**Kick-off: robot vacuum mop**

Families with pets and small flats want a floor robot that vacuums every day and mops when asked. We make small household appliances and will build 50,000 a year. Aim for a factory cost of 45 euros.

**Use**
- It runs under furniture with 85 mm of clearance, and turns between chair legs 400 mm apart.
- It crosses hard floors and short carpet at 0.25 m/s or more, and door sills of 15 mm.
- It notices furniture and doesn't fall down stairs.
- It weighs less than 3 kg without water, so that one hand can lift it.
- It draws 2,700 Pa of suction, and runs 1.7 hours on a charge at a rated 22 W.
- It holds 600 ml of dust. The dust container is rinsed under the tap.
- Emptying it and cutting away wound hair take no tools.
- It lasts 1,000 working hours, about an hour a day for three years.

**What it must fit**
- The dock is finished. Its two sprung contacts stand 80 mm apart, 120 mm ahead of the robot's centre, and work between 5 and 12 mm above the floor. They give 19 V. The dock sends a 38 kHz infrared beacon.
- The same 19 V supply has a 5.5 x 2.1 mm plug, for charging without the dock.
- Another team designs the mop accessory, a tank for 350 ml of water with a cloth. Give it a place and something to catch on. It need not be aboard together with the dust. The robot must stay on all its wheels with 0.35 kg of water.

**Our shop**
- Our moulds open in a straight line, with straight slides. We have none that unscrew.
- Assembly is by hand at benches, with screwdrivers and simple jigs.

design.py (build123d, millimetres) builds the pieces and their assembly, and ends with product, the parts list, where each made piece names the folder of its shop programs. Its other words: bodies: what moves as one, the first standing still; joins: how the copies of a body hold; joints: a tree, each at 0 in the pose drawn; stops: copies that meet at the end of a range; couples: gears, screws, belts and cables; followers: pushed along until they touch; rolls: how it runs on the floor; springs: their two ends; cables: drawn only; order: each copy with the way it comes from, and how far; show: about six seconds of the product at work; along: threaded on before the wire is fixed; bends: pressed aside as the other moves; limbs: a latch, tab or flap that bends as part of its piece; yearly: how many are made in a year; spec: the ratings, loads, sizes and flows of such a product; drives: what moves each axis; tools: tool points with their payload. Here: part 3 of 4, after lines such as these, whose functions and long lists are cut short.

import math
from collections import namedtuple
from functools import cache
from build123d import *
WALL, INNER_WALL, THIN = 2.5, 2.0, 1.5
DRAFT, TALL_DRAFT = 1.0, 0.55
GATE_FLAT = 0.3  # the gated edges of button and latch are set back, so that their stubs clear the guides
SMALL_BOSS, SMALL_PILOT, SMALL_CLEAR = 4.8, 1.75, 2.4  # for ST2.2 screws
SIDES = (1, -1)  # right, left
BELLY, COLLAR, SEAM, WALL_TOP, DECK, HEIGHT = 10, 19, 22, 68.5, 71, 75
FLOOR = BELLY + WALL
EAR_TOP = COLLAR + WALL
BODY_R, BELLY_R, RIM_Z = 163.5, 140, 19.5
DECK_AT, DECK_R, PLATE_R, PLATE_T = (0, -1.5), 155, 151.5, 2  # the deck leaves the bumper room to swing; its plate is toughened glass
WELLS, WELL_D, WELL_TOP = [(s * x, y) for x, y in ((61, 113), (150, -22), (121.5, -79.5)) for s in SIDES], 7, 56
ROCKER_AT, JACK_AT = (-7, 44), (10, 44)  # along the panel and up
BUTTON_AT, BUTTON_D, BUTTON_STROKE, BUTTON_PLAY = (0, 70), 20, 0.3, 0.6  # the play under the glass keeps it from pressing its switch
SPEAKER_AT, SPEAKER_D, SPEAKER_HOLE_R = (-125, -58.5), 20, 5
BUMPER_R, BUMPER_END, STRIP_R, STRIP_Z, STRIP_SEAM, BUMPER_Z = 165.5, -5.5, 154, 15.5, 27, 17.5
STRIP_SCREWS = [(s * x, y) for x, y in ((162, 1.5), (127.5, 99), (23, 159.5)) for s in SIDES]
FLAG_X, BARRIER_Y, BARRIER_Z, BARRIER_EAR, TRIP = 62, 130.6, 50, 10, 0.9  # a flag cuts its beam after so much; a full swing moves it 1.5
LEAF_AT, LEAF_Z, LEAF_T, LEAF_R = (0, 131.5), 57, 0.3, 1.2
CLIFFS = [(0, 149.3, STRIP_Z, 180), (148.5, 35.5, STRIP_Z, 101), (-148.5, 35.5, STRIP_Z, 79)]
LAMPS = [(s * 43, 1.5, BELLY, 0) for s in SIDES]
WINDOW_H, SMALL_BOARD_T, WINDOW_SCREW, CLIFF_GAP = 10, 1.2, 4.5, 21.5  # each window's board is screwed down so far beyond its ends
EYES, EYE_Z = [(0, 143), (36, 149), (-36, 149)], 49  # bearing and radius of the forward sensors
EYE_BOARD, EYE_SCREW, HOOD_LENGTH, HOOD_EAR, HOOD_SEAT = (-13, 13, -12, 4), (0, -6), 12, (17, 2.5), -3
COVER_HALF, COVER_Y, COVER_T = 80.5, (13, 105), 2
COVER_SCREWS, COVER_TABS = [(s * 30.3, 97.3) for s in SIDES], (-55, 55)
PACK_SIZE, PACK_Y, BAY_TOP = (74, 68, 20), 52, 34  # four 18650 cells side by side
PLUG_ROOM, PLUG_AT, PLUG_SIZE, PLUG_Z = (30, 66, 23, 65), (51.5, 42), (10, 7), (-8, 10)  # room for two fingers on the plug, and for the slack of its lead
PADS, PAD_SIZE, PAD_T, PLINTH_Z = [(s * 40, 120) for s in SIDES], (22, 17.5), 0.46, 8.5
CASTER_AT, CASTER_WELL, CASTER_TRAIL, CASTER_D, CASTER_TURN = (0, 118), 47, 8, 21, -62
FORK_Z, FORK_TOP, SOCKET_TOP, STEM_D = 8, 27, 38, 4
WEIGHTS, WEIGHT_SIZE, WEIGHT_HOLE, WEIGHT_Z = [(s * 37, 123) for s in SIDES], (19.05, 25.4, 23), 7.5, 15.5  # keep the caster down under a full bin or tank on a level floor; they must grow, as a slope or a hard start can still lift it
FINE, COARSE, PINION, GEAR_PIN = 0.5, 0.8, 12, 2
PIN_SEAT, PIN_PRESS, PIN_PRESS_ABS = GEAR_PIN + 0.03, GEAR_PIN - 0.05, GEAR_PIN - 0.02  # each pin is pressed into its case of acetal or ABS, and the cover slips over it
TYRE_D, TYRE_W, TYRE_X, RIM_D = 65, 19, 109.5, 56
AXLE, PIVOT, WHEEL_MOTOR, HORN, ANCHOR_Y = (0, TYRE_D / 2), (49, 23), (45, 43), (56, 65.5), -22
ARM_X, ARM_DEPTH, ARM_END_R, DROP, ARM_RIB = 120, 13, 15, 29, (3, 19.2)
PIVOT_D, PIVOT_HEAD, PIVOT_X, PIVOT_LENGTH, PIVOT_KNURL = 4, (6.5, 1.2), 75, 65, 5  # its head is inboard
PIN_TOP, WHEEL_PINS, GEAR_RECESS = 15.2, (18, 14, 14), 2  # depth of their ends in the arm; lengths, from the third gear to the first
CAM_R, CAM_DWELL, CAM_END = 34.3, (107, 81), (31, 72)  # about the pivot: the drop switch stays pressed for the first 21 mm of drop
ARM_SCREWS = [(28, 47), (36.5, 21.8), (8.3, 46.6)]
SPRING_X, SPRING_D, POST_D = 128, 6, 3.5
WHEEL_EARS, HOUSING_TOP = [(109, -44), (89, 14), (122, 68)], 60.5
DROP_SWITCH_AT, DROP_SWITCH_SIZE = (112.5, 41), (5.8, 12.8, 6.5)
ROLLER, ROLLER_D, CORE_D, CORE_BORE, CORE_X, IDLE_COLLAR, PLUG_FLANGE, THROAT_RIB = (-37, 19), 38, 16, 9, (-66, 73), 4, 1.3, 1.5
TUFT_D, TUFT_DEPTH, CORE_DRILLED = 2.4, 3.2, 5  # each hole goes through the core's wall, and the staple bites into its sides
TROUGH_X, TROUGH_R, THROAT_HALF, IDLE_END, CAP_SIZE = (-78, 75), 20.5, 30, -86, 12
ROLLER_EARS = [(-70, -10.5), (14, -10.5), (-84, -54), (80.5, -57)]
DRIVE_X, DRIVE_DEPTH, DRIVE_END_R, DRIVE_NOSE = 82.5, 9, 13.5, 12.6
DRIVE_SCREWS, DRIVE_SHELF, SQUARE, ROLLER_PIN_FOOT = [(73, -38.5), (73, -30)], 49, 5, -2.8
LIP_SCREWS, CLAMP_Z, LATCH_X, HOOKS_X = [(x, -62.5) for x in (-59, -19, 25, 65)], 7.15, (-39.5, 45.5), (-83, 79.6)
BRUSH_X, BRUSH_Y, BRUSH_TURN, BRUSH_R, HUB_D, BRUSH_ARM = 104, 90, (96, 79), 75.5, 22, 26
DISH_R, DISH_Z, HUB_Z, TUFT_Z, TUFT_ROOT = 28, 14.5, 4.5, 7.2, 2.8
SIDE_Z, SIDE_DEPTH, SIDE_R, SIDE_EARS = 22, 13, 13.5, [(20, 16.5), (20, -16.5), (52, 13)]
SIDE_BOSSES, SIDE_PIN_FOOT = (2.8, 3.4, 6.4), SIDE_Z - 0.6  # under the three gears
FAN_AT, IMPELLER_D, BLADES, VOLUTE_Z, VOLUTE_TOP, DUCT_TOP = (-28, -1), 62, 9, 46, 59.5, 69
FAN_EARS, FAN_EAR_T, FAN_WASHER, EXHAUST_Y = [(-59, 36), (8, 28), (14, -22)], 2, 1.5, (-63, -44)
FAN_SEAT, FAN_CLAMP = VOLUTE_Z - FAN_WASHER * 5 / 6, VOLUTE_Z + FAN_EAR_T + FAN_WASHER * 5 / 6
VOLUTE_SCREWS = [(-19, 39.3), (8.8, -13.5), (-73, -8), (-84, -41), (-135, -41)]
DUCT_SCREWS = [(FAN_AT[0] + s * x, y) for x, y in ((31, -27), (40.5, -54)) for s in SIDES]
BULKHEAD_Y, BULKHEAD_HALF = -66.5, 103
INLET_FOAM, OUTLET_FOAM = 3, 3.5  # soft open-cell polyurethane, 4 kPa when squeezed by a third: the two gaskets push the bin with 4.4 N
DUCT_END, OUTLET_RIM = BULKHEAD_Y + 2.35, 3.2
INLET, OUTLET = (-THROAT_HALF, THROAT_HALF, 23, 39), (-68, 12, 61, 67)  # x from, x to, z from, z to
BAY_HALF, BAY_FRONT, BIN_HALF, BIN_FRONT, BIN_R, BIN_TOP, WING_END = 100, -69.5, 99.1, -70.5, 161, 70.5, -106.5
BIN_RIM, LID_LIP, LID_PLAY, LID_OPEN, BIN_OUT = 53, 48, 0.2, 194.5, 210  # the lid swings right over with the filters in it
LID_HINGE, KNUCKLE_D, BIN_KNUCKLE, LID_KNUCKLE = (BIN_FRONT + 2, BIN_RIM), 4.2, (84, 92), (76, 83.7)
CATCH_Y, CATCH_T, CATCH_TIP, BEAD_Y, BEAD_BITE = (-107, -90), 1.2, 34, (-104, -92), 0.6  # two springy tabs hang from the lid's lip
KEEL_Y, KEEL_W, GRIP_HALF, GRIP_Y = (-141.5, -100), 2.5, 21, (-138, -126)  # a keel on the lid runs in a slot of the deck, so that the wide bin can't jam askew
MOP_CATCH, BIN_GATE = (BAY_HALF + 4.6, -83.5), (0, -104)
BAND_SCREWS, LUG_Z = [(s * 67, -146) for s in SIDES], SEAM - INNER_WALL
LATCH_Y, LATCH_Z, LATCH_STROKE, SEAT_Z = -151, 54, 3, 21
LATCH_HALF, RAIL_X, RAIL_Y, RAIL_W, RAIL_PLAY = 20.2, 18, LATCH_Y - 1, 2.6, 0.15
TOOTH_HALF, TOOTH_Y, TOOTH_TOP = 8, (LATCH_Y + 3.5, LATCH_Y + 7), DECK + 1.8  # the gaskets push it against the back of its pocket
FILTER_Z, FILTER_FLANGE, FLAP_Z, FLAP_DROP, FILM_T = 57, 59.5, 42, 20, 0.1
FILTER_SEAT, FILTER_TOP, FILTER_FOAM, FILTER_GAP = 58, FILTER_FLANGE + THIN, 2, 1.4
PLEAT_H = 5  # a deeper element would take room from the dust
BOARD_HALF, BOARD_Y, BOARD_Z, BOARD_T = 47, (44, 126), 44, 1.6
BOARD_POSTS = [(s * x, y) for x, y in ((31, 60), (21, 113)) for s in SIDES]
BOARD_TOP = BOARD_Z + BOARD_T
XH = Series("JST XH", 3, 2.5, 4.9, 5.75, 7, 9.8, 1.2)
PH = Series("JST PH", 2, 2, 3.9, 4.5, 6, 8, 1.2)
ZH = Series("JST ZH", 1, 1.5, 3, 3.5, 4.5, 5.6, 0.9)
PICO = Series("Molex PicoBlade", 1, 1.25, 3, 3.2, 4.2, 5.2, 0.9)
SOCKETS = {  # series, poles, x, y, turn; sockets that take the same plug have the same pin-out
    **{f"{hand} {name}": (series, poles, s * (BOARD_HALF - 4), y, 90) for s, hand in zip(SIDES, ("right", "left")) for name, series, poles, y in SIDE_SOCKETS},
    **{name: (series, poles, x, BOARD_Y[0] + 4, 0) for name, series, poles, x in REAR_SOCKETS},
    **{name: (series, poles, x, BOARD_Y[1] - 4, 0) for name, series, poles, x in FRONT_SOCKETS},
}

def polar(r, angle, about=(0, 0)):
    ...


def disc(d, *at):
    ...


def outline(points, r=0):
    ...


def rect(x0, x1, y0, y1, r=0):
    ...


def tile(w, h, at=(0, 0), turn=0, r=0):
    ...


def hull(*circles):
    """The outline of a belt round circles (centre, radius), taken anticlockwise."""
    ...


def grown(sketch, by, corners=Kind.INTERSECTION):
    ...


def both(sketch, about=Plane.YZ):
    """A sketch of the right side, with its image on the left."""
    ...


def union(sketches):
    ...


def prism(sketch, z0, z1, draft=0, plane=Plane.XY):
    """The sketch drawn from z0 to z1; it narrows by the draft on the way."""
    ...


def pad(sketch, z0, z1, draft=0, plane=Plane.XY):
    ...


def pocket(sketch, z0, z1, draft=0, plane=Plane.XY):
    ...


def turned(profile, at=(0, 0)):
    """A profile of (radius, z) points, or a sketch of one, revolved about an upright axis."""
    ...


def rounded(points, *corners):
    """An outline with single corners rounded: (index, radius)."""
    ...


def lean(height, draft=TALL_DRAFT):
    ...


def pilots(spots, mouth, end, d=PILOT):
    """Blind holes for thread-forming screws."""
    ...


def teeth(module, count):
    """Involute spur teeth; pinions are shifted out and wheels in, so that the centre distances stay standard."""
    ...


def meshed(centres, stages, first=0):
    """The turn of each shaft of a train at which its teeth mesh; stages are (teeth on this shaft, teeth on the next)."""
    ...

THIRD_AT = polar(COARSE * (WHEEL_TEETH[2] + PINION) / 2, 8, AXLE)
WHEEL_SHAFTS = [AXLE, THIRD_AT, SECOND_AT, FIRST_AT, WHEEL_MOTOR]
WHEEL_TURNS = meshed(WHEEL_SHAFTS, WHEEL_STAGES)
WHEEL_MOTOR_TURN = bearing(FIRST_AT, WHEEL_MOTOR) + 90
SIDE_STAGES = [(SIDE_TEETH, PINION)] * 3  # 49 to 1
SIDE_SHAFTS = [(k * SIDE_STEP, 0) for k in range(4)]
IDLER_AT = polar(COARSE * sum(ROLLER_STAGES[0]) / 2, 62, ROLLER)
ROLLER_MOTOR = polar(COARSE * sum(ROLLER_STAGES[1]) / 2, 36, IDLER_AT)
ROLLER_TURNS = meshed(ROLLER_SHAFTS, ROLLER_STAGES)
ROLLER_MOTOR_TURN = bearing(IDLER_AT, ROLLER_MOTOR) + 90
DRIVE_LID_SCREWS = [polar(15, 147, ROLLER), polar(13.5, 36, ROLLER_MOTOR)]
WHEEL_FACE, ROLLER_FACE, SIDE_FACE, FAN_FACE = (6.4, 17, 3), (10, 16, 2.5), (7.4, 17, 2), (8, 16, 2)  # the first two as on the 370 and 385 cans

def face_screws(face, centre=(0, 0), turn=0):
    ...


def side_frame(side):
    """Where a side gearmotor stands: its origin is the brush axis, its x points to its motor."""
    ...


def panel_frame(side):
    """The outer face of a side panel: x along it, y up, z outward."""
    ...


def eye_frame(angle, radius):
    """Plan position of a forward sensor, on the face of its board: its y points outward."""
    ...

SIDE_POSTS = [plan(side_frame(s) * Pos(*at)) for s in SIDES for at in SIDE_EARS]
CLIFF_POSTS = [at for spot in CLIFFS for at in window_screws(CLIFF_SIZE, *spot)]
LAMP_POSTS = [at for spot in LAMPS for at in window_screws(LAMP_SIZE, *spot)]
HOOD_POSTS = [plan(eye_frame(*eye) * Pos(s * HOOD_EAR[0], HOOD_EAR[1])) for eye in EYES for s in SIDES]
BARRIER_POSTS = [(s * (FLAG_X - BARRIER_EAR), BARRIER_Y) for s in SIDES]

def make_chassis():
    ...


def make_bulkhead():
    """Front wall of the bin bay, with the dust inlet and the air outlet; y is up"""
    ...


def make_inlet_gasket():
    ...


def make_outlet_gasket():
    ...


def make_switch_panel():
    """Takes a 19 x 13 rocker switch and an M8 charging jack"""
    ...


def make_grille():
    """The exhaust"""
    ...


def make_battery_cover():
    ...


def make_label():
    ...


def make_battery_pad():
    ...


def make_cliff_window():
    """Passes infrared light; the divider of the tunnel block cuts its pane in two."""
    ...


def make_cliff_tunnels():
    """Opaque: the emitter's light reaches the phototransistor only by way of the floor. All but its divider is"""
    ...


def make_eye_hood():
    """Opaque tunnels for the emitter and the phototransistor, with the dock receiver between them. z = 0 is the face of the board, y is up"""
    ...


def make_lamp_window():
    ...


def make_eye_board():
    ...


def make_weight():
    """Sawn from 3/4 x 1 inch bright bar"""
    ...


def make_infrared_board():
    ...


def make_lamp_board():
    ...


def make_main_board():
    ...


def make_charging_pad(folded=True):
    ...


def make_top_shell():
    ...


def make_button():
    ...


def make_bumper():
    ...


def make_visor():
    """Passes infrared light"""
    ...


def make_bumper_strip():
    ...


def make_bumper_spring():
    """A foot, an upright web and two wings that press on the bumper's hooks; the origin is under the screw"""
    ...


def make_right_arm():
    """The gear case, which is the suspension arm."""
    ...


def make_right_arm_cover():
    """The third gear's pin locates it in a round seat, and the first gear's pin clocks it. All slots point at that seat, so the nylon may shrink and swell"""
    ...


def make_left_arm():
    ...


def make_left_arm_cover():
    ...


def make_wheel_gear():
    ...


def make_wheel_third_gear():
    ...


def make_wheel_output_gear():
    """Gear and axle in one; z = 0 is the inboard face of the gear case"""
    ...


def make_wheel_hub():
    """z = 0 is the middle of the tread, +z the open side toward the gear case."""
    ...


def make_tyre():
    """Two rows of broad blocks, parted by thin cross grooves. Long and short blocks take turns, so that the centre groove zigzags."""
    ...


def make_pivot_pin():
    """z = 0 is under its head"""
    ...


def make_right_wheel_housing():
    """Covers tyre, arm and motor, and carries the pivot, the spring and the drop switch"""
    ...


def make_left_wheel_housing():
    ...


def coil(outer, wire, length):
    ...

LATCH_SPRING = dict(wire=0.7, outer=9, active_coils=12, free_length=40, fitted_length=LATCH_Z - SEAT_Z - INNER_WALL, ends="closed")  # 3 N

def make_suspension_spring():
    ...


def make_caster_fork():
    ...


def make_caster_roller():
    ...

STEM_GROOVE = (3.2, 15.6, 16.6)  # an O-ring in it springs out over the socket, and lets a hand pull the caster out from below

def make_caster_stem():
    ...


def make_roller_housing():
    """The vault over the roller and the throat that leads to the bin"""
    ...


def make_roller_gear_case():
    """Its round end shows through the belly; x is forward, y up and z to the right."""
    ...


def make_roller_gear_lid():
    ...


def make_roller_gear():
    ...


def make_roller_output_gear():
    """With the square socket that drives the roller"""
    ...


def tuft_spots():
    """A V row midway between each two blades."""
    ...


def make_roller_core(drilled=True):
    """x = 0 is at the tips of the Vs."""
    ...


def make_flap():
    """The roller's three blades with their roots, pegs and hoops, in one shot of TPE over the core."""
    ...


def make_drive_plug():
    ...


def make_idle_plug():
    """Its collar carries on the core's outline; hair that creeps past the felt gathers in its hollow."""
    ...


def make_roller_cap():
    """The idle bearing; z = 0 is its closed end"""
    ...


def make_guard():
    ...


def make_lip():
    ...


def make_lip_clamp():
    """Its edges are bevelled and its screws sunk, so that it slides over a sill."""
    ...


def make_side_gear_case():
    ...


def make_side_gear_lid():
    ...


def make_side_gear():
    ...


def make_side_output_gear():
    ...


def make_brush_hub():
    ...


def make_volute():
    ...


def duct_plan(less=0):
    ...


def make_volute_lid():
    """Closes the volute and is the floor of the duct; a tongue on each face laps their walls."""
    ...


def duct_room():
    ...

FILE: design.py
def make_duct():
    with BuildPart() as p:
        pad((duct_plan() & rect(-170, 170, DUCT_END, 170)) + disc(SMALL_BOSS + 0.2, *DUCT_SCREWS), VOLUTE_TOP + THIN, DUCT_TOP, DRAFT)
        pad(rect(OUTLET[0] - OUTLET_RIM, OUTLET[1] + OUTLET_RIM, DUCT_END, DUCT_END + THIN), VOLUTE_TOP + THIN, OUTLET[3] + OUTLET_RIM, DRAFT)  # seat of the gasket
        add(duct_room(), mode=Mode.SUBTRACT)
        pilots(DUCT_SCREWS, VOLUTE_TOP + THIN, DUCT_TOP - THIN, SMALL_PILOT)
    return p.part


def make_impeller():
    """Backward-curved blades; its tips run at 65 m/s for 2,700 Pa. The glass-filled disc thickens toward the hub against their pull; z = 0 is under it."""
    r = IMPELLER_D / 2
    with BuildSketch() as blade:
        with BuildLine():
            spine = ThreePointArc(polar(12, 0), polar(21, -30), polar(r - 1.2, -55))
        SlotArc(spine, 1.2)
    with BuildPart() as p:
        add(turned([(0, 0), (r, 0), (r, 1.4), (10, 2.8), (3.5, 2.8), (2.7, 6), (0, 6)]))
        with PolarLocations(0, BLADES):
            add(prism(blade.sketch, 1, 9.3, DRAFT))
        pocket(disc(1.98), 0, 3)
        pocket(disc(2), 3, 6, -TALL_DRAFT)
    return p.part


# ---------------------------------------------------------------- Bin
RIM_OUT = lean(BIN_RIM - SEAM)  # how far the bin's rim stands inside its outline
RIM_IN = INNER_WALL - RIM_OUT
LID_IN = RIM_IN + LID_PLAY + 1.3
CATCH_X = BIN_HALF - LID_IN + CATCH_T / 2 + 0.03
FRAME_OUT = LID_IN + lean(FILTER_FLANGE - LID_LIP) + FILTER_GAP


def latch_recess():
    return rounded([(-39, -175), (39, -175), (32, LATCH_Y + 8.2), (-32, LATCH_Y + 8.2)], (2, 5), (3, 5))


@cache
def bin_plan(inset=0, whole=False):
    """The bin's outline at its widest, or so far inside it; whole: with the latch recess and the screw flutes filled."""
    right = [(BIN_HALF, BIN_FRONT), (BIN_HALF, -116.6), (112, -127), (112, -180)]
    plan = grown(rounded(right + [(-x, y) for x, y in right[::-1]], (0, 6.5), (7, 6.5)), -inset or 1e-9) & disc(2 * (BIN_R - inset))
    return plan if whole else plan - grown(latch_recess(), inset or 1e-9) - disc(6.4 + 2 * inset, *BAND_SCREWS)


def bin_floor(inset=0):
    z = BELLY + 0.3 + inset
    rebates = prism(both(rect(BAY_HALF - 5.5 - inset, 120, -180, 0)), 0, FLOOR + inset)
    return turned([(0, z), (BELLY_R + 1 - inset / 5, z), (BODY_R + 2, RIM_Z + 1 + inset * 1.1), (BODY_R + 2, HEIGHT), (0, HEIGHT)]) - rebates


def latch_guides(front):
    """Two ribs beside the latch, each with a rail that runs in a notch of its plate."""
    return both(rect(LATCH_HALF, LATCH_HALF + 2.4, -157.3, front) + rect(RAIL_X, LATCH_HALF + 1, RAIL_Y - RAIL_W / 2, RAIL_Y + RAIL_W / 2))


def knuckles(span, way, bore):
    """A pair, on the bin (way -1) or on its lid (way 1)"""
    (y, z), r = LID_HINGE, KNUCKLE_D / 2
    side = disc(KNUCKLE_D, LID_HINGE) + outline([(BIN_FRONT - 1, z), (y, z), polar(r, way * 50, LID_HINGE), (BIN_FRONT - 1, z + way * 4.7)]) - disc(bore, LID_HINGE)
    ends = both(rect(*span, BIN_FRONT - 2, y + r + 1))
    drafted = prism(ends, z - 5, z + 5, TALL_DRAFT) if way < 0 else prism(ends, z, z + 5, TALL_DRAFT) + prism(ends, z, z - 5, TALL_DRAFT)
    return prism(side, -BIN_HALF, BIN_HALF, plane=Plane.YZ) & drafted


def lid_beads():
    """One on each tab of the lid; over ramps of 30 degrees they click into windows of the bin"""
    wall = BIN_HALF - INNER_WALL + lean(CATCH_TIP - SEAM)
    crest, root = wall + BEAD_BITE, wall - LID_PLAY - 0.1
    side = outline([(root, CATCH_TIP), (crest, CATCH_TIP + 1.5), (crest, CATCH_TIP + 1.9), (root, CATCH_TIP + 3.6)])
    return prism(both(side), -BEAD_Y[1], -BEAD_Y[0], plane=Plane.XZ)


def bead_window(side):
    return prism(rect(BEAD_Y[0] - 1.5, BEAD_Y[1] + 0.5, CATCH_TIP + 0.3, CATCH_TIP + 3), side * (BIN_HALF - 3), side * 150, plane=Plane.YZ)


def bin_inlet():
    return prism(rect(*INLET, 2), -BIN_FRONT - 5, -BIN_FRONT + 3, plane=Plane.XZ)


@cache
def make_bin():
    recess = (latch_recess() & bin_plan(INNER_WALL, True)) - latch_guides(-130)
    with BuildPart() as p:
        add(prism(bin_plan(0, True), SEAM, BELLY, TALL_DRAFT) & bin_floor())
        pad(bin_plan() + latch_guides(LATCH_Y + 9), SEAM, BIN_RIM, TALL_DRAFT)
        pad(latch_guides(LATCH_Y + 8), SEAM, LATCH_Z + 5, TALL_DRAFT)
        add([(prism(bin_plan(INNER_WALL), SEAM, BELLY, TALL_DRAFT) + prism(bin_plan(INNER_WALL), SEAM, BIN_RIM, -TALL_DRAFT)) & bin_floor(INNER_WALL), prism(recess, SEAM, BELLY, TALL_DRAFT) & bin_floor(INNER_WALL)], mode=Mode.SUBTRACT)
        add(knuckles(BIN_KNUCKLE, -1, PIN_PRESS_ABS))
        # Seat of the latch spring, and the lugs of the band
        add(prism(disc(15, (0, LATCH_Y)), BELLY, SEAT_Z + INNER_WALL, DRAFT) & bin_floor(1))
        pocket(disc(11.4, (0, LATCH_Y)), BELLY, SEAT_Z, DRAFT)
        pocket(disc(6.2, (0, LATCH_Y)), SEAT_Z, SEAT_Z + INNER_WALL)
        pad(disc(5.8, *BAND_SCREWS), SEAM, RIM_Z)
        pocket(disc(4.8, *BAND_SCREWS), BELLY, LUG_Z)
        pocket(disc(SMALL_CLEAR, *BAND_SCREWS), RIM_Z, SEAM)
        pocket(disc(6, BIN_GATE) - disc(4, BIN_GATE), BELLY, BELLY + 0.55)  # ring round the gate
        add([bin_inlet(), *[bead_window(s) for s in SIDES]], mode=Mode.SUBTRACT)
    return p.part


def lid_outlet():
    return prism(rect(*OUTLET, 2), -BIN_FRONT - 30, -BIN_FRONT + 4, plane=Plane.XZ)


def make_bin_lid():
    """It holds both filters. Finger and thumb lift it by the keel, in the well at its rear"""
    roof, seat, (rear, front), half = BIN_TOP - THIN, FILTER_TOP + 0.1, KEEL_Y, KEEL_W / 2
    well = rect(-GRIP_HALF, GRIP_HALF, *GRIP_Y, 4)
    keel = both(outline([(0, rear), (0.6, rear), (half, rear + 2), (half, front - 4), (0.5, front), (0, front)]))
    with BuildPart() as p:
        pad(bin_plan(RIM_OUT), BIN_RIM, BIN_TOP, DRAFT)
        pad(bin_plan(RIM_IN + LID_PLAY), BIN_RIM, LID_LIP, TALL_DRAFT)
        pocket(grown(bin_plan(FRAME_OUT), FRAME_OUT - LID_IN, Kind.ARC), LID_LIP, roof, TALL_DRAFT)
        pad(both(tile(CATCH_T, CATCH_Y[1] - CATCH_Y[0], (CATCH_X, sum(CATCH_Y) / 2))), LID_LIP, CATCH_TIP - 0.3, TALL_DRAFT)
        add([lid_beads(), knuckles(LID_KNUCKLE, 1, GEAR_PIN + 0.2)])
        pad(rect(-GRIP_HALF - THIN, GRIP_HALF + THIN, GRIP_Y[0] - 3.2, GRIP_Y[1] + THIN, 2), roof, seat, DRAFT)
        pocket(well - tile(KEEL_W, 400), BIN_TOP, seat + THIN, DRAFT)
        pad(keel, BIN_TOP, HEIGHT - PLATE_T - 0.4)
        # Suction draws the frame and the HEPA element against these ribs
        pad(both(union([rect(BIN_HALF - 7, BIN_HALF - 2, y - 0.8, y + 0.8) for y in (-82, -112)])), roof, seat, TALL_DRAFT)
        pad(both(tile(6, 1.4, (78, -99))) + tile(6, 1.4, (0, -119)), roof, FILTER_Z + THIN + PLEAT_H + 0.6, TALL_DRAFT)
        add(lid_outlet(), mode=Mode.SUBTRACT)
    return p.part


def filter_plan(more=0):
    right = [(75, -76.6), (92.4, -100.5), (71, -121)]
    return grown(outline(right + [(-x, y) for x, y in right[::-1]], 3), more or 1e-9)


def make_inlet_flap():
    """A film behind the bin's inlet: the air lifts it, and it keeps the dust in when the bin is out. y = 0 is its bending line"""
    with BuildPart() as p:
        pad(rect(-THROAT_HALF - 2, THROAT_HALF + 2, -FLAP_DROP, 5, 2), 0, FILM_T)
    return p.part


def make_filter_frame():
    """Carries the mesh, which is rinsed with it; the HEPA element only lies in it."""
    panes = rect(-38.5, 38.5, -116.5, -78.2, 2.5) + both(outline([(44, -78.2), (72.5, -78.2), (88.5, -100), (70.5, -116.5), (44, -116.5)], 2.5))
    step = both(outline([(0, -60), (96, -60), (96, -107), (72, -128), (0, -128)]))
    grip = rect(-GRIP_HALF, GRIP_HALF, -150, -131.5, 4)
    with BuildPart() as p:
        pad(bin_plan(FRAME_OUT), FILTER_SEAT, FILTER_TOP)
        pocket(bin_plan(FRAME_OUT + 1.3), FILTER_SEAT, FILTER_FLANGE)
        pad((step - grown(step, -1.2)) & rect(-100, 100, -130, -105) & bin_plan(FRAME_OUT + 0.5), FILTER_FLANGE, FILTER_SEAT)
        pad((grip - grown(grip, -THIN)) & bin_plan(FRAME_OUT + 0.5), FILTER_FLANGE, FILTER_Z - 6, TALL_DRAFT)  # to pull it out by
        pad(filter_plan(1.4), FILTER_FLANGE, FILTER_Z, DRAFT)
        pocket(filter_plan(), FILTER_Z + THIN, FILTER_TOP, -DRAFT)
        pocket(panes, FILTER_Z, FILTER_Z + THIN)
    return p.part


def make_mesh():
    with BuildPart() as p:
        pad(filter_plan(-0.3), 0, 0.5)
    return p.part


def make_band():
    """The dark rear wall of the bin, whose wings close the corners of the body."""
    with BuildPart() as p:
        pad((disc(2 * BODY_R) - disc(2 * BIN_R + 0.2)) & rect(-140, 140, -175, WING_END), SEAM, BIN_TOP, TALL_DRAFT)
        pad(disc(5.6, *BAND_SCREWS), SEAM, SEAM + 9, DRAFT)
        pocket(rect(-15.3, 15.3, -175, -150), LATCH_Z - LATCH_STROKE, BIN_TOP, -TALL_DRAFT)
        pilots(BAND_SCREWS, SEAM, SEAM + 7.6, SMALL_PILOT)
    return p.part


def make_latch():
    """A fingertip in its scoop presses it down, out of its pocket in the top shell, and pulls the bin out by its lip"""
    top, rim = LATCH_Z + INNER_WALL, disc(2 * BODY_R - 1)
    notch = RAIL_W / 2 - lean(LATCH_Z - LATCH_STROKE - SEAM) + RAIL_PLAY
    scoop = rect(-15, 15, -175, TOOTH_Y[1]) & rim
    with BuildPart() as p:
        pad(rect(-LATCH_HALF, LATCH_HALF - GATE_FLAT, LATCH_Y - 7, LATCH_Y + 8.1, 1) + scoop, LATCH_Z, top)
        pocket(both(rect(RAIL_X - 0.2, LATCH_HALF + 1, RAIL_Y - notch, RAIL_Y + notch)), LATCH_Z, top)
        pad(scoop - rect(-13.2, 13.2, -175, TOOTH_Y[1] - 2.2), top, BIN_TOP - 0.2, TALL_DRAFT)
        pad(scoop - disc(2 * BODY_R - 5), top, top + 2.5, TALL_DRAFT)
        pad(rect(-TOOTH_HALF, TOOTH_HALF, *TOOTH_Y), top, TOOTH_TOP, TALL_DRAFT)
        pocket(outline([(TOOTH_Y[1] - 2.4, TOOTH_TOP), (TOOTH_Y[1] + 1, TOOTH_TOP - 3.4), (TOOTH_Y[1] + 1, TOOTH_TOP)]), -10, 10, plane=Plane.YZ)  # lead-in
        pad(disc(6.5, (0, LATCH_Y)), LATCH_Z, SEAT_Z, TALL_DRAFT)
        pocket(disc(3.2, (0, LATCH_Y)), top, SEAT_Z + 11.5, TALL_DRAFT)
        pilots([(0, LATCH_Y)], SEAT_Z, SEAT_Z + 10)
    return p.part


def make_latch_spring():
    return coil(LATCH_SPRING["outer"], LATCH_SPRING["wire"], LATCH_SPRING["fitted_length"])


# ---------------------------------------------------------------- Bought parts
def pan_screw(d, length, head, height, point):
    """A cross-recessed pan head screw; z = 0 is under its head."""
    with BuildPart() as p:
        add(turned([(0, -length), (d / 2 - point * 0.49, -length), (d / 2, point - length), (d / 2, 0), (head / 2, 0), (head / 2, height * 0.55), (head * 0.33, height), (0, height)]))
        pocket(tile(head * 0.5, d * 0.22) + tile(d * 0.22, head * 0.5), height * 0.45, height)
    return p.part


def make_screw(length=9.5):
    return pan_screw(2.9, length, 5.5, 2.4, 2.3)


def make_small_screw(length=6.5):
    return pan_screw(2.2, length, 4.2, 1.8, 1.75)


def make_sunk_screw(length=9.5):
    """ISO 7050 ST2.2; z = 0 is the top of its head."""
    with BuildPart() as p:
        add(turned([(0, -length), (0.25, -length), (1.1, 1.75 - length), (1.1, -1.1), (1.9, -0.3), (1.9, 0), (0, 0)]))
        pocket(tile(2, 0.5) + tile(0.5, 2), -0.8, 0)
    return p.part


def make_machine_screw(d):
    return pan_screw(d, 4, min(2 * d, 5.6), 0.8 * d, 0.3)


def make_pin(d, length):
    with BuildPart() as p:
        pad(disc(d), 0, length)
        chamfer(p.edges().filter_by(GeomType.CIRCLE), d / 10)
    return p.part


def make_ring(outer, bore, height):
    return coil(outer, (outer - bore) / 2, height)


def make_o_ring(bore, cord):
    with BuildPart() as p:
        Torus((bore + cord) / 2, cord / 2)
    return p.part


def make_motor(d, length, face, shaft, board=False):
    """The can of a motor, with two tags or with the board of its encoder or driver; z = 0 is its face, and its shaft points to +z."""
    with BuildPart() as p:
        pad(disc(d), 0, -length)
        fillet(p.edges().filter_by(GeomType.CIRCLE), 0.8)
        pad(disc(face[0]), 0, 1.2)
        if board:
            pad(disc(d - 1), -length, -length - 2.6)
        else:
            pad(both(tile(0.5, 2.4, (d / 2 - 3.5, 0))), -length, -length - 3)
        pocket(disc(shaft + 0.06), 1.2, -length - 3)
        pocket(disc(face[2], *face_screws(face)), 0, -4)
    return p.part


def make_rotor(shaft, tip, length, magnet=0):
    with BuildPart() as p:
        pad(disc(shaft), tip, -length)
        if magnet:
            pad(disc(magnet), -length, 2.5 - length)
    return p.part


def make_pinion(module, bore, width):
    with BuildPart() as p:
        pad(teeth(module, PINION) - disc(bore), 0, width)
    return p.part


def make_top_plate():
    with BuildPart() as p:
        pad(disc(2 * PLATE_R) - disc(BUTTON_D + 1.6, (BUTTON_AT[0], BUTTON_AT[1] - DECK_AT[1])), 0, PLATE_T)
        chamfer(p.edges().group_by(Axis.Z)[-1], 0.4)
    return p.part


def make_battery():
    w, length, h = PACK_SIZE
    with BuildPart() as p:
        pad(rect(-w / 2, w / 2, 0, h, 8), -length / 2, length / 2, plane=Plane.XZ)
    return p.part


def make_battery_connector():
    """A keyed receptacle with its plug in it; its wings snap over a 2 mm wall, whose underside is z = 0."""
    half = PLUG_SIZE[0] / 2
    with BuildPart() as p:
        pad(tile(*PLUG_SIZE), *PLUG_Z)
        pad(tile(PLUG_SIZE[0] + 3, PLUG_SIZE[1] + 2), -1.2, 0)
        pad(both(outline([(half, INNER_WALL + 0.05), (half + 0.6, INNER_WALL + 0.05), (half, INNER_WALL + 4)])), -1.5, 1.5, plane=Plane.XZ)
    return p.part


def make_tuft():
    """Nylon bristles doubled round a wire staple, which is driven into a hole of the core; z = 0 is the core's face."""
    root, high = TUFT_D / 2 + 0.02, (ROLLER_D - CORE_D) / 2
    with BuildPart() as p:
        add(turned([(0, TUFT_DEPTH), (root, TUFT_DEPTH), (root, -0.4), (1.5, -3.5), (2.65, 0.3 - high), (0, 0.05 - high)]))
    return p.part


def make_side_tuft():
    root, knee = BRUSH_ARM - 13, BRUSH_ARM + 0.3
    with BuildPart() as p:
        pad(tile(TUFT_ROOT, TUFT_ROOT, (0, TUFT_Z)), root, knee, plane=Plane.YZ)
        pad(tile(4.6, 2.9, (0, TUFT_Z), r=0.8), knee, knee + 3, plane=Plane.YZ)
        for k in range(-3, 4):
            start, end = Vector(knee + 1.5, k * 0.55, TUFT_Z + k % 2 * 0.6 - 0.3), Vector(BRUSH_R, k * 1.6, 0.6 + k % 2 * 0.7)
            pad(tile(1, 1), 0, (end - start).length, plane=Plane(start, x_dir=(end - start).cross(Vector(0, 0, 1)), z_dir=end - start))
    return p.part


def make_hepa_filter():
    with BuildPart() as p:
        pad(filter_plan(-0.03), 0, PLEAT_H)
        with BuildSketch(Plane.XY.offset(PLEAT_H)):
            with Locations((0, -98)), GridLocations(5, 0, 28, 1):
                Rectangle(2.5, 38)
        extrude(amount=2 - PLEAT_H, mode=Mode.SUBTRACT)
    return p.part


def make_filter_seal():
    """Foam tape round the filter frame; it grips the lid's wall, so that no dust passes by"""
    with BuildPart() as p:
        pad(grown(bin_plan(FRAME_OUT), FILTER_FOAM, Kind.ARC) - bin_plan(FRAME_OUT), FILTER_SEAT, FILTER_TOP)
    return p.part


def make_drop_switch():
    width, length, height = DROP_SWITCH_SIZE
    with BuildPart() as p:
        pad(tile(width, length), 0, height)
        pocket(disc(2.5), 0, 3)
        pad(union([tile(0.9, 0.5, (0, y)) for y in (-5, 0, 5)]), height, height + 2)
    return p.part


def make_tact_switch():
    with BuildPart() as p:
        pad(tile(6, 6), 0, 3.5)
        pocket(disc(3.6), 2, 3.5)
    return p.part


def make_light_barrier():
    with BuildPart() as p:
        pad(tile(13, 5), 0, 10)
        pad(hull(((-BARRIER_EAR, 0), 2.5), ((-4, 0), 2.5)) - disc(SMALL_CLEAR, (-BARRIER_EAR, 0)), 0, THIN)
        pocket(tile(3.2, 5), 3, 10)
    return p.part


def make_speaker():
    with BuildPart() as p:
        add(turned([(0, 0.8), (SPEAKER_D / 2 - 2, 0), (SPEAKER_D / 2, 0), (SPEAKER_D / 2, 2.5), (6, 3), (6, 5), (0, 5)]))
    return p.part


def make_lamp():
    with BuildPart() as p:
        pad(tile(3.5, 3.5), 0, 1.2)
    return p.part


def make_rocker_switch():
    with BuildPart() as p:
        pad(tile(21, 15, r=1), 0, 2)
        pad(tile(19, 12.7), 0, -11)
        pad(tile(0.8, 4.8, (3.5, 0)) + tile(0.8, 4.8, (-3.5, 0)), -11, -17)
        pad(outline([(-8.3, 2), (8.3, 2), (8.3, 5), (0, 3.1), (-8.3, 3.1)]), -5, 5, plane=Plane.XZ)
    return p.part


def make_jack():
    with BuildPart() as p:
        add(turned([(0, -13), (3.25, -13), (3.25, -8), (4, -8), (4, 0), (5, 0), (5, 2), (2.85, 2), (2.85, -7), (1, -7), (1, 0), (0, 0)]))
    return p.part


def make_jack_nut():
    with BuildPart() as p:
        with BuildSketch():
            RegularPolygon(5, 6, major_radius=False, rotation=30)
            Circle(4, mode=Mode.SUBTRACT)
        extrude(amount=2)
    return p.part


def make_socket(series, poles):
    """A header of that series with its keyed plug in it."""
    span, plug_depth = series.pitch * (poles - 1), series.depth - 1.1
    with BuildPart() as p:
        pad(tile(span + series.ends, series.depth), 0, series.header)
        pad(tile(span + series.ends - 0.4, plug_depth) + tile(span, 1, (0, plug_depth / 2)), series.header, series.height)
    return p.part


# ---------------------------------------------------------------- Where the copies stand
OVER = Rot(180, 0, 0)
HANDS = list(zip((1, 2), SIDES, ("right", "left")))
CASTER = Location((*CASTER_AT, 0), (0, 0, CASTER_TURN))
CASTER_AXLE = CASTER * Location((0, -CASTER_TRAIL, CASTER_D / 2), (0, 90, 0))
CORE = Pos(0, *ROLLER)
SIDE_TURNS = {s: meshed(SIDE_SHAFTS, SIDE_STAGES, turn - 90 - s * 90) for s, turn in zip(SIDES, BRUSH_TURN)}
SIDE_TOP, STEM_Z, IMPELLER_Z = SIDE_Z + SIDE_DEPTH, FORK_TOP - 2.5 - INNER_WALL, VOLUTE_Z + 3.6
WHEEL_MOTOR_SIZE, SIDE_MOTOR_SIZE, ROLLER_MOTOR_SIZE, FAN_MOTOR_SIZE = (24.4, 30.8), (24, 25), (27.7, 38), (26, 16)
PLUNGER_Z = PIVOT[1] + math.sqrt(CAM_R**2 - (PIVOT[0] - DROP_SWITCH_AT[1] - 1) ** 2)
WINDOW_TOP = WINDOW_H + SMALL_BOARD_T


def across(x, at=(0, 0), turn=0, over=False):
    """On an axis along x through at = (y, z)."""
    return Plane((x, *at), x_dir=(0, 1, 0), z_dir=(1, 0, 0)).location * Rot(0, 0, turn) * Rot(180 * over, 0, 0)


def on_arm(side, at, depth, turn=0, inward=False):
    return across(side * (ARM_X + depth), at, turn, (side < 0) != inward)


def on_side_shaft(side, k, z):
    return side_frame(side) * Pos(*SIDE_SHAFTS[k], z) * Rot(0, 0, SIDE_TURNS[side][k])


def on_eye(k, x=0, y=0, out=0):
    """On the face of a forward sensor's board: y is up, and z points outward."""
    return eye_frame(*EYES[k]) * Plane((0, 0, EYE_Z), x_dir=(-1, 0, 0), z_dir=(0, 1, 0)).location * Pos(x, y, out)


def on_window(spot, up=0):
    x, y, z, turn = spot
    return Location((x, y, z + up), (0, 0, turn))


def on_panel(at, out=0, turn=0):
    return panel_frame(1).location * Pos(*at, out) * Rot(0, 0, turn)


def socket_spots(*kind):
    return [Location((x, y, BOARD_TOP), (0, 0, turn)) for series, poles, x, y, turn in SOCKETS.values() if (series, poles) == kind]


if __name__ == "__main__":
    screw, long_screw, small_screw, wide_washer = make_screw(), make_screw(22), make_small_screw(), make_ring(9, 3.2, 0.8)
    motor_screw, small_motor_screw = make_machine_screw(ROLLER_FACE[2]), make_machine_screw(FAN_FACE[2])
    pinion, wheel_gear, side_gear = make_pinion(FINE, 1.95, 3), make_wheel_gear(), make_side_gear()
    third_gear, output_gear, side_output_gear, tyre, hub = make_wheel_third_gear(), make_wheel_output_gear(), make_side_output_gear(), make_tyre(), make_wheel_hub()
    tuft, side_tuft, infrared_board = make_tuft(), make_side_tuft(), make_infrared_board()
    assembly = Compound(children=[
        Location() * make_chassis(),  # Chassis-1
        Location() * make_top_shell(),  # Top shell-1
        Pos(*DECK_AT, HEIGHT - PLATE_T) * make_top_plate(),  # Top plate-1
        *[Pos(*at, WELL_TOP - WALL) * OVER * screw for at in WELLS],  # Shell screw
        Pos(*BUTTON_AT) * make_button(),  # Button-1
        Plane.XZ.offset(-BULKHEAD_Y).location * make_bulkhead(),  # Bulkhead-1
        Plane.XZ.offset(INNER_WALL - BULKHEAD_Y).location * make_inlet_gasket(),  # Inlet gasket-1

        Plane.XZ.offset(INNER_WALL - BULKHEAD_Y).location * make_outlet_gasket(),  # Outlet gasket-1
        Plane.XZ.offset(-BULKHEAD_Y - OUTLET_FOAM).location * make_outlet_gasket(),  # Outlet gasket-2
        panel_frame(-1).location * make_grille(),  # Grille-1
        panel_frame(1).location * make_switch_panel(),  # Switch panel-1
        on_panel(ROCKER_AT, 0, 90) * make_rocker_switch(),  # Power switch-1
        on_panel(JACK_AT) * make_jack(),  # Charging jack-1
        on_panel(JACK_AT, -INNER_WALL - 2) * make_jack_nut(),  # Jack nut-1
        Pos(*SPEAKER_AT, COLLAR) * make_speaker(),  # Speaker-1
        Location() * make_bumper(),  # Bumper-1
        Location() * make_visor(),  # Visor-1
        Location() * make_bumper_strip(),  # Bumper strip-1
        *[Pos(*at, STRIP_Z) * OVER * make_sunk_screw() for at in STRIP_SCREWS],  # Strip screw
        Pos(*LEAF_AT, LEAF_Z) * make_bumper_spring(),  # Bumper spring-1
        Pos(*LEAF_AT, LEAF_Z + LEAF_T) * make_screw(6.5),  # Spring screw-1
        *[Location((s * FLAG_X, BARRIER_Y, BARRIER_Z), (0, 0, 90 - 90 * s)) * make_light_barrier() for s in SIDES],  # Light barrier
        *[Pos(*at, BARRIER_Z + THIN) * small_screw for at in BARRIER_POSTS],  # Barrier screw
        *[on_window(spot) * make_cliff_window() for spot in CLIFFS],  # Cliff window
        *[on_window(spot) * make_cliff_tunnels() for spot in CLIFFS],  # Cliff tunnels
        *[on_window(spot, WINDOW_TOP) * OVER * infrared_board for spot in CLIFFS],  # Infrared board
        *[Pos(*at, STRIP_Z + WINDOW_TOP) * small_screw for at in CLIFF_POSTS],  # Cliff screw
        *[on_eye(k) * make_eye_hood() for k in range(len(EYES))],  # Eye hood
        *[on_eye(k, out=-SMALL_BOARD_T) * make_eye_board() for k in range(len(EYES))],  # Eye board
        *[on_eye(k, *EYE_SCREW, -SMALL_BOARD_T) * OVER * small_screw for k in range(len(EYES))],  # Eye screw
        *[Pos(*at, EYE_Z + HOOD_SEAT + INNER_WALL) * small_screw for at in HOOD_POSTS],  # Hood screw
        *[on_window(spot) * make_lamp_window() for spot in LAMPS],  # Lamp window
        *[on_window(spot, WINDOW_TOP) * OVER * make_lamp_board() for spot in LAMPS],  # Lamp board
        *[on_window(spot, WINDOW_H) * OVER * make_lamp() for spot in LAMPS],  # UV lamp
        *[Pos(*at, BELLY + WINDOW_TOP) * small_screw for at in LAMP_POSTS],  # Lamp screw
        *[Pos(*at, WEIGHT_Z) * make_weight() for at in WEIGHTS],  # Weight
        *[Pos(*at, WEIGHT_Z + WEIGHT_SIZE[2]) * wide_washer for at in WEIGHTS],  # Weight washer
        *[Pos(*at, WEIGHT_Z + WEIGHT_SIZE[2] + 0.8) * screw for at in WEIGHTS],  # Weight screw
        *[Pos(*at, PLINTH_Z - PAD_T) * make_charging_pad() for at in PADS],  # Charging pad
        Pos(0, PACK_Y, BELLY + COVER_T) * make_battery(),  # Battery-1
        Pos(0, PACK_Y, BELLY + COVER_T + PACK_SIZE[2]) * make_battery_pad(),  # Battery pad-1
        Pos(*PLUG_AT, BAY_TOP) * make_battery_connector(),  # Battery connector-1
        Location() * make_battery_cover(),  # Battery cover-1
        Pos(0, 0, BELLY + 0.05) * make_label(),  # Label-1
        *[Pos(*at, BELLY + 0.7) * OVER * screw for at in COVER_SCREWS],  # Cover screw
        Pos(0, 0, BOARD_Z) * make_main_board(),  # Main board-1
        *[Pos(*at, BOARD_TOP) * screw for at in BOARD_POSTS],  # Board screw
        *[at * make_socket(PH, 2) for at in socket_spots(PH, 2)],  # Two pole socket
        *[at * make_socket(PH, 3) for at in socket_spots(PH, 3)],  # Three pole socket
        *[at * make_socket(PH, 4) for at in socket_spots(PH, 4)],  # Four pole socket
        *[at * make_socket(PH, 5) for at in socket_spots(PH, 5)],  # Five pole socket
        *[at * make_socket(PH, 6) for at in socket_spots(PH, 6)],  # Six pole socket
        *[at * make_socket(XH, 2) for at in socket_spots(XH, 2)],  # Large two pole socket
        *[at * make_socket(XH, 4) for at in socket_spots(XH, 4)],  # Large four pole socket
        *[at * make_socket(XH, 5) for at in socket_spots(XH, 5)],  # Large five pole socket
        *[at * make_socket(ZH, 2) for at in socket_spots(ZH, 2)],  # Small two pole socket
        *[at * make_socket(ZH, 3) for at in socket_spots(ZH, 3)],  # Small three pole socket
        *[at * make_socket(PICO, 2) for at in socket_spots(PICO, 2)],  # Fine two pole socket
        Pos(*BUTTON_AT, BOARD_TOP) * make_tact_switch(),  # Start switch-1
        Pos(*BUTTON_AT, BOARD_TOP + 2.5) * make_pin(3.4, 2.5),  # Start plunger-1
        CASTER * make_caster_fork(),  # Caster fork-1
        CASTER_AXLE * make_caster_roller(),  # Caster roller-1
        CASTER_AXLE * Pos(0, 0, -16) * make_pin(GEAR_PIN, 32),  # Caster axle-1
        CASTER * Pos(0, 0, STEM_Z) * make_caster_stem(),  # Caster stem-1
        CASTER * Pos(0, 0, STEM_Z + STEM_GROOVE[1] + 0.35) * make_o_ring(3, 0.7),  # Caster ring-1
        Location() * make_right_wheel_housing(),  # Right wheel housing-1
        Location() * make_left_wheel_housing(),  # Left wheel housing-1
        *[Pos(s * x, y, EAR_TOP) * screw for s in SIDES for x, y in WHEEL_EARS],  # Module screw
        across(ARM_X) * make_right_arm(),  # Right arm-1
        across(-ARM_X) * make_left_arm(),  # Left arm-1
        across(ARM_X) * make_right_arm_cover(),  # Right arm cover-1
        across(-ARM_X) * make_left_arm_cover(),  # Left arm cover-1
        *[on_arm(s, at, ARM_DEPTH + THIN) * small_screw for s in SIDES for at in ARM_SCREWS],  # Arm screw
        *[on_arm(s, PIVOT, PIVOT_X - ARM_X) * make_pivot_pin() for s in SIDES],  # Pivot pin
        *[Location((s * SPRING_X, ANCHOR_Y + POST_D / 2, HORN[1]), (-90, 0, 0)) * make_suspension_spring() for s in SIDES],  # Suspension spring
        *[Pos(s * DROP_SWITCH_AT[0], DROP_SWITCH_AT[1], HOUSING_TOP) * make_drop_switch() for s in SIDES],  # Drop switch
        *[Pos(s * DROP_SWITCH_AT[0], DROP_SWITCH_AT[1], PLUNGER_Z) * make_pin(2.4, 6) for s in SIDES],  # Drop plunger
        *[on_arm(s, WHEEL_MOTOR, 0, WHEEL_MOTOR_TURN) * make_motor(*WHEEL_MOTOR_SIZE, WHEEL_FACE, 2, board=True) for s in SIDES],  # Wheel motor
        *[on_arm(s, WHEEL_MOTOR, 0) * make_rotor(2, 5.2, WHEEL_MOTOR_SIZE[1] + 5.7, 12) for s in SIDES],  # Wheel rotor
        *[on_arm(s, at, THIN) * make_machine_screw(WHEEL_FACE[2]) for s in SIDES for at in face_screws(WHEEL_FACE, WHEEL_MOTOR, WHEEL_MOTOR_TURN)],  # Wheel motor screw
        *[on_arm(s, WHEEL_MOTOR, 2, WHEEL_TURNS[4]) * pinion for s in SIDES],  # Pinion
        *[on_arm(s, THIRD_AT, PIN_TOP - WHEEL_PINS[0]) * make_pin(GEAR_PIN, WHEEL_PINS[0]) for s in SIDES],  # Third gear pin
        *[on_arm(s, at, PIN_TOP - WHEEL_PINS[1]) * make_pin(GEAR_PIN, WHEEL_PINS[1]) for s in SIDES for at in WHEEL_SHAFTS[2:4]],  # Wheel gear pin
        *[on_arm(s, WHEEL_SHAFTS[k], depth, WHEEL_TURNS[k]) * wheel_gear for s in SIDES for k, depth in ((3, 2), (2, 5.5))],  # Wheel gear
        *[on_arm(s, THIRD_AT, 12.5, WHEEL_TURNS[1], True) * third_gear for s in SIDES],  # Wheel third gear
        *[on_arm(s, AXLE, 0) * output_gear for s in SIDES],  # Wheel output gear
        *[on_arm(s, AXLE, THIN - 6) * make_ring(11, 8, 6) for s in SIDES],  # Axle bush
        *[on_arm(s, AXLE, TYRE_X - ARM_X) * hub for s in SIDES],  # Wheel hub
        *[on_arm(s, AXLE, TYRE_X - ARM_X) * tyre for s in SIDES],  # Tyre
        *[on_arm(s, AXLE, -16.8, 0, True) * screw for s in SIDES],  # Hub screw
        Location() * make_roller_housing(),  # Roller housing-1
        *[Pos(*at, EAR_TOP) * screw for at in ROLLER_EARS],  # Housing screw
        across(DRIVE_X) * make_roller_gear_case(),  # Roller gear case-1
        across(DRIVE_X) * make_roller_gear_lid(),  # Roller gear lid-1
        *[Pos(*at, DRIVE_SHELF + WALL) * screw for at in DRIVE_SCREWS],  # Drive screw
        *[across(DRIVE_X + DRIVE_DEPTH + THIN, at) * small_screw for at in DRIVE_LID_SCREWS],  # Drive lid screw
        across(DRIVE_X, ROLLER_MOTOR, ROLLER_MOTOR_TURN) * make_motor(*ROLLER_MOTOR_SIZE, ROLLER_FACE, 2.3),  # Roller motor-1
        across(DRIVE_X, ROLLER_MOTOR) * make_rotor(2.3, 8.7, ROLLER_MOTOR_SIZE[1]),  # Roller rotor-1
        *[across(DRIVE_X + THIN, at) * motor_screw for at in face_screws(ROLLER_FACE, ROLLER_MOTOR, ROLLER_MOTOR_TURN)],  # Roller motor screw
        across(DRIVE_X + 5.7, ROLLER_MOTOR, ROLLER_TURNS[2]) * make_pinion(COARSE, 2.29, 3),  # Roller pinion-1
        across(DRIVE_X + ROLLER_PIN_FOOT, IDLER_AT) * make_pin(GEAR_PIN, 14),  # Roller gear pin-1
        across(DRIVE_X + 8.8, IDLER_AT, ROLLER_TURNS[1], True) * make_roller_gear(),  # Roller gear-1
        across(DRIVE_X, ROLLER) * make_roller_output_gear(),  # Roller output gear-1
        CORE * make_roller_core(),  # Roller core-1
        CORE * make_flap(),  # Flap-1
        *[CORE * at * tuft for at in tuft_spots()],  # Tuft
        across(CORE_X[1], ROLLER) * make_drive_plug(),  # Drive plug-1
        across(CORE_X[0], ROLLER, 0, True) * make_idle_plug(),  # Idle plug-1
        *[across(x + s * PLUG_FLANGE, ROLLER, 0, s < 0) * make_ring(15, 7, 0.6) for s, x in zip(SIDES, (CORE_X[1], CORE_X[0] - IDLE_COLLAR))],  # Felt washer
        across(CORE_X[0] - IDLE_COLLAR - 10.5, ROLLER) * make_roller_cap(),  # Roller cap-1
        Location() * make_guard(),  # Guard-1
        Location() * make_lip(),  # Lip-1
        Location() * make_lip_clamp(),  # Lip clamp-1
        *[Pos(*at, CLAMP_Z - THIN) * OVER * make_sunk_screw(6.5) for at in LIP_SCREWS],  # Lip screw
        *[side_frame(s) * make_side_gear_case() for s in SIDES],  # Side gear case
        *[side_frame(s) * make_side_gear_lid() for s in SIDES],  # Side gear lid
        *[Pos(*at, SIDE_TOP + THIN) * long_screw for at in SIDE_POSTS],  # Side drive screw
        *[side_frame(s) * Location((*SIDE_SHAFTS[3], SIDE_TOP + THIN), (0, 0, 90)) * OVER * make_motor(*SIDE_MOTOR_SIZE, SIDE_FACE, 2) for s in SIDES],  # Side motor
        *[on_side_shaft(s, 3, SIDE_TOP + THIN) * OVER * make_rotor(2, 4.7, SIDE_MOTOR_SIZE[1]) for s in SIDES],  # Side rotor
        *[side_frame(s) * Pos(*at, SIDE_TOP) * OVER * small_motor_screw for s in SIDES for at in face_screws(SIDE_FACE, SIDE_SHAFTS[3], 90)],  # Side motor screw
        *[on_side_shaft(s, 3, SIDE_TOP - 3.2) * pinion for s in SIDES],  # Pinion
        *[side_frame(s) * Pos(*at, SIDE_PIN_FOOT) * make_pin(GEAR_PIN, 16) for s in SIDES for at in SIDE_SHAFTS[1:3]],  # Side gear pin
        *[on_side_shaft(s, k, SIDE_TOP - down) * OVER * side_gear for s in SIDES for k, down in ((2, 0.5), (1, 3.5))],  # Side gear
        *[on_side_shaft(s, 0, 0) * side_output_gear for s in SIDES],  # Side output gear
        *[on_side_shaft(s, 0, 0) * make_brush_hub() for s in SIDES],  # Brush hub
        *[on_side_shaft(s, 0, 0) * Rot(0, 0, 120 * k) * side_tuft for s in SIDES for k in range(3)],  # Side tuft
        Location() * make_volute(),  # Volute-1
        Location() * make_volute_lid(),  # Volute lid-1
        Location() * make_duct(),  # Duct-1
        *[Pos(*at, VOLUTE_TOP + THIN) * small_screw for at in VOLUTE_SCREWS],  # Volute screw
        *[Pos(*at, VOLUTE_TOP) * OVER * small_screw for at in DUCT_SCREWS],  # Duct screw
        Pos(*FAN_AT, IMPELLER_Z) * make_impeller(),  # Impeller-1
        Pos(*FAN_AT, VOLUTE_Z) * make_motor(*FAN_MOTOR_SIZE, FAN_FACE, 2, board=True),  # Fan motor-1
        Pos(*FAN_AT, VOLUTE_Z) * make_rotor(2, 9.4, FAN_MOTOR_SIZE[1]),  # Fan rotor-1
        *[Pos(*at, VOLUTE_Z + THIN) * small_motor_screw for at in face_screws(FAN_FACE, FAN_AT)],  # Fan motor screw
        *[Pos(*at, z) * make_ring(9, 5.5, FAN_WASHER) for z in (FAN_SEAT, VOLUTE_Z + FAN_EAR_T) for at in FAN_EARS],  # Fan mount
        *[Pos(*at, FAN_CLAMP) * wide_washer for at in FAN_EARS],  # Fan washer
        *[Pos(*at, FAN_CLAMP + 0.8) * make_screw(13) for at in FAN_EARS],  # Fan screw
        Location() * make_bin(),  # Bin-1
        Location((0, BIN_FRONT - INNER_WALL + lean(FLAP_Z - SEAM), FLAP_Z), (90 - TALL_DRAFT, 0, 0)) * make_inlet_flap(),  # Inlet flap-1
        Location() * make_bin_lid(),  # Bin lid-1
        *[across(s * LID_KNUCKLE[0], LID_HINGE, 0, s < 0) * make_pin(GEAR_PIN, 16) for s in SIDES],  # Lid pin
        Location() * make_filter_frame(),  # Filter frame-1
        Location() * make_filter_seal(),  # Filter seal-1
        Pos(0, 0, FILTER_Z + THIN) * make_mesh(),  # Mesh-1
        Pos(0, 0, FILTER_Z + THIN + 0.5) * make_hepa_filter(),  # HEPA filter-1
        Location() * make_band(),  # Band-1
        *[Pos(*at, LUG_Z) * OVER * small_screw for at in BAND_SCREWS],  # Band screw
        Location() * make_latch(),  # Latch-1
        Pos(0, LATCH_Y, SEAT_Z + INNER_WALL) * make_latch_spring(),  # Latch spring-1
        Pos(0, LATCH_Y, SEAT_Z - 0.8) * wide_washer,  # Latch washer-1
        Pos(0, LATCH_Y, SEAT_Z - 0.8) * OVER * screw,  # Latch screw-1
    ])


# ---------------------------------------------------------------- The product
X, Y, Z, BACK, DOWN = [1, 0, 0], [0, 1, 0], [0, 0, 1], [0, -1, 0], [0, 0, -1]
BLACK, GLOSS, WHITE, GREY, YELLOW = "#1d1e23 plastic", "#0e0e11 plastic", "white plastic", "#4d5056 plastic", "#c9bd55 plastic"


def copies(name, count, k=1):
    """The kth set of so many copies."""
    return [f"{name}-{n + 1}" for n in range((k - 1) * count, k * count)]


def made(material, finish, *names, **more):
    return {name: {"folder": name.lower().replace(" ", "_"), "material": material, "finish": finish, **more} for name in names}


def bought(what, *names, **more):
    return {name: {"bought": what, **more} for name in names}


def motor(what, can, rotor, grams, face):
    threads = [{"male": False, "d": face[2], "pitch": {2: 0.4, 2.5: 0.45, 3: 0.5}[face[2]], "from": [*at, 0], "to": [*at, -4]} for at in face_screws(face)]
    return {**bought(what, can, finish="zinc steel", material="steel", grams=grams, threads=threads), **bought(what, rotor, finish="steel", material="steel")}


def sunk_screw(name, length):
    threads = [{"male": True, "d": 2.2, "pitch": -0.8, "from": [0, 0, -1.1], "to": [0, 0, -length]}]
    return bought(f"countersunk thread-forming screw ISO 7050 ST2.2 x {length}", name, finish="zinc steel", material="steel", threads=threads)


def put(names, way=None, travel=30, **more):
    names = [names] if isinstance(names, str) else names
    return {"put": names, **({"from": list(way), "travel": travel} if way else {}), **more}


def group(name, *steps):
    return {"group": name, "steps": list(steps)}


def hinge(name, on, at, axis, **more):
    return {"name": name, "type": "hinge", "on": on, "moves": name, "at": list(at), "axis": list(axis), **more}


def slide(name, on, at, axis, span, **more):
    return {"name": name, "type": "slide", "on": on, "moves": name, "at": list(at), "axis": axis, "range": span, **more}


def train(joints, gears, stages):
    """The couples of a gear train, from its output back to its motor."""
    return [{"follows": b, "drive": a, "ratio": -za / zb, "between": [gb, ga]} for a, b, ga, gb, (za, zb) in zip(joints, joints[1:], gears, gears[1:], stages)]


pieces = {
    **made("ABS", BLACK, "Chassis", "Bulkhead", "Switch panel", "Grille", "Battery cover", "Bumper", "Bumper strip", "Roller housing", "Right wheel housing", "Left wheel housing", "Wheel hub", "Cliff tunnels", "Eye hood"),
    **made("ABS", GLOSS, "Right arm", "Left arm", "Roller gear lid", "Guard", "Lip clamp", "Band", "Latch"),
    **made("PC-ABS", BLACK, "Top shell"),
    **made("PC", GLOSS, "Visor", "Cliff window"),
    **made("PC", "clear", "Lamp window"),
    **made("ABS", GREY, "Button"),
    **made("PC-ABS", "light grey plastic", "Volute", "Volute lid", "Duct"),
    **made("PBT-GF30", "light grey plastic", "Impeller"),
    **made("ABS", "clear blue plastic", "Bin", "Bin lid"),
    **made("ABS", "#3f6ea5 plastic", "Filter frame"),
    **made("ABS", YELLOW, "Roller core"),
    **made("acetal (POM)", WHITE, "Wheel gear", "Wheel output gear", "Side gear", "Roller gear"),
    **made("PA6", WHITE, "Wheel third gear", "Side output gear", "Roller output gear"),
    **made("acetal (POM)", GLOSS, "Roller gear case", "Side gear case", "Side gear lid", "Caster fork", "Drive plug"),
    **made("acetal (POM)", YELLOW, "Idle plug"),
    **made("PA6", BLACK, "Right arm cover", "Left arm cover", "Caster roller", "Roller cap"),
    **made("PA6", GREY, "Brush hub"),
    **made("TPE", GREY, "Tyre"),
    **made("TPE", "#2f3034 plastic", "Flap"),
    **made("rubber NR", "black rubber", "Lip"),
    **made("foam", "black foam", "Inlet gasket", "Outlet gasket", "Battery pad"),
    **made("fabric", "grey fabric", "Mesh"),
    **made("PET", GLOSS, "Label"),
    **made("PET", "clear", "Inlet flap", flexible=True),
    **made("brass C260", "nickel", "Charging pad", set=True),
    **made("stainless spring steel 301", "stainless steel", "Bumper spring", flexible=True),
    **made("spring steel", "blackened steel", "Suspension spring"),
    **made("stainless steel 304", "stainless steel", "Latch spring"),
    **made("cold-heading steel C10C", "zinc steel", "Caster stem", "Pivot pin"),
    **made("mild steel S235", "zinc steel", "Weight"),
    **made("FR4", "green", "Main board", "Infrared board", "Eye board"),
    **made("FR4", "black", "Lamp board"),
    **bought("TAPPING 2.9x9.5", "Shell screw", "Cover screw", "Board screw", "Module screw", "Hub screw", "Housing screw", "Drive screw", "Latch screw", "Weight screw"),
    **bought("TAPPING 2.9x13", "Fan screw"),
    **bought("TAPPING 2.9x6.5", "Spring screw"),
    **bought("TAPPING 2.9x22", "Side drive screw"),
    **sunk_screw("Strip screw", 9.5),
    **sunk_screw("Lip screw", 6.5),
    **bought("TAPPING 2.2x6.5", "Arm screw", "Drive lid screw", "Band screw", "Volute screw", "Duct screw"),
    **bought("TAPPING 2.2x6.5", "Barrier screw", "Cliff screw", "Eye screw", "Hood screw", "Lamp screw"),
    # The motor screws come with a thread-locking patch
    **bought("ISO7045 M3x4", "Wheel motor screw"),
    **bought("ISO7045 M2.5x4", "Roller motor screw"),
    **bought("ISO7045 M2x4", "Side motor screw", "Fan motor screw"),
    **bought("ISO2338 2x18", "Third gear pin"),
    **bought("ISO2338 2x16", "Side gear pin"),
    **bought("stainless steel hinge pin 2 x 16, knurled at its outer end", "Lid pin", finish="stainless steel", material="stainless steel 304"),
    **bought("ISO2338 2x14", "Wheel gear pin", "Roller gear pin"),
    **bought("knurled steel pin 2 x 32", "Caster axle", finish="steel", material="steel"),
    **bought("ORING 3x0.7", "Caster ring"),
    **bought("wide washer DIN 9021 3.2 x 9", "Latch washer", "Fan washer", "Weight washer", finish="zinc steel", material="steel"),
    **bought("sintered bronze bush 8 x 11 x 6", "Axle bush", finish="bronze", material="sintered bronze"),
    **bought("felt washer 7 x 15", "Felt washer", finish="dark grey felt", material="felt"),
    **bought("rubber washer 5.5 x 9 x 1.5", "Fan mount", finish="black rubber", material="rubber"),
    **bought("acetal motor pinion, module 0.5, 12 teeth", "Pinion", finish=WHITE, material="acetal (POM)"),
    **bought("brass motor pinion, module 0.8, 12 teeth", "Roller pinion", finish="brass", material="brass"),
    # Motor shafts and pins are drawn without their knurls
    **motor("brushed DC motor 370, 12 V 3 W, 5600 rpm, stall 16 mN m, with knurled shaft and magnetic encoder", "Wheel motor", "Wheel rotor", 60, WHEEL_FACE),
    **motor("brushed DC motor 385, 12 V 7 W, 9500 rpm, stall 40 mN m, with knurled shaft", "Roller motor", "Roller rotor", 78, ROLLER_FACE),
    **motor("brushed DC motor 24 x 25, 12 V 1 W, 8500 rpm, stall 6 mN m, with knurled shaft", "Side motor", "Side rotor", 34, SIDE_FACE),
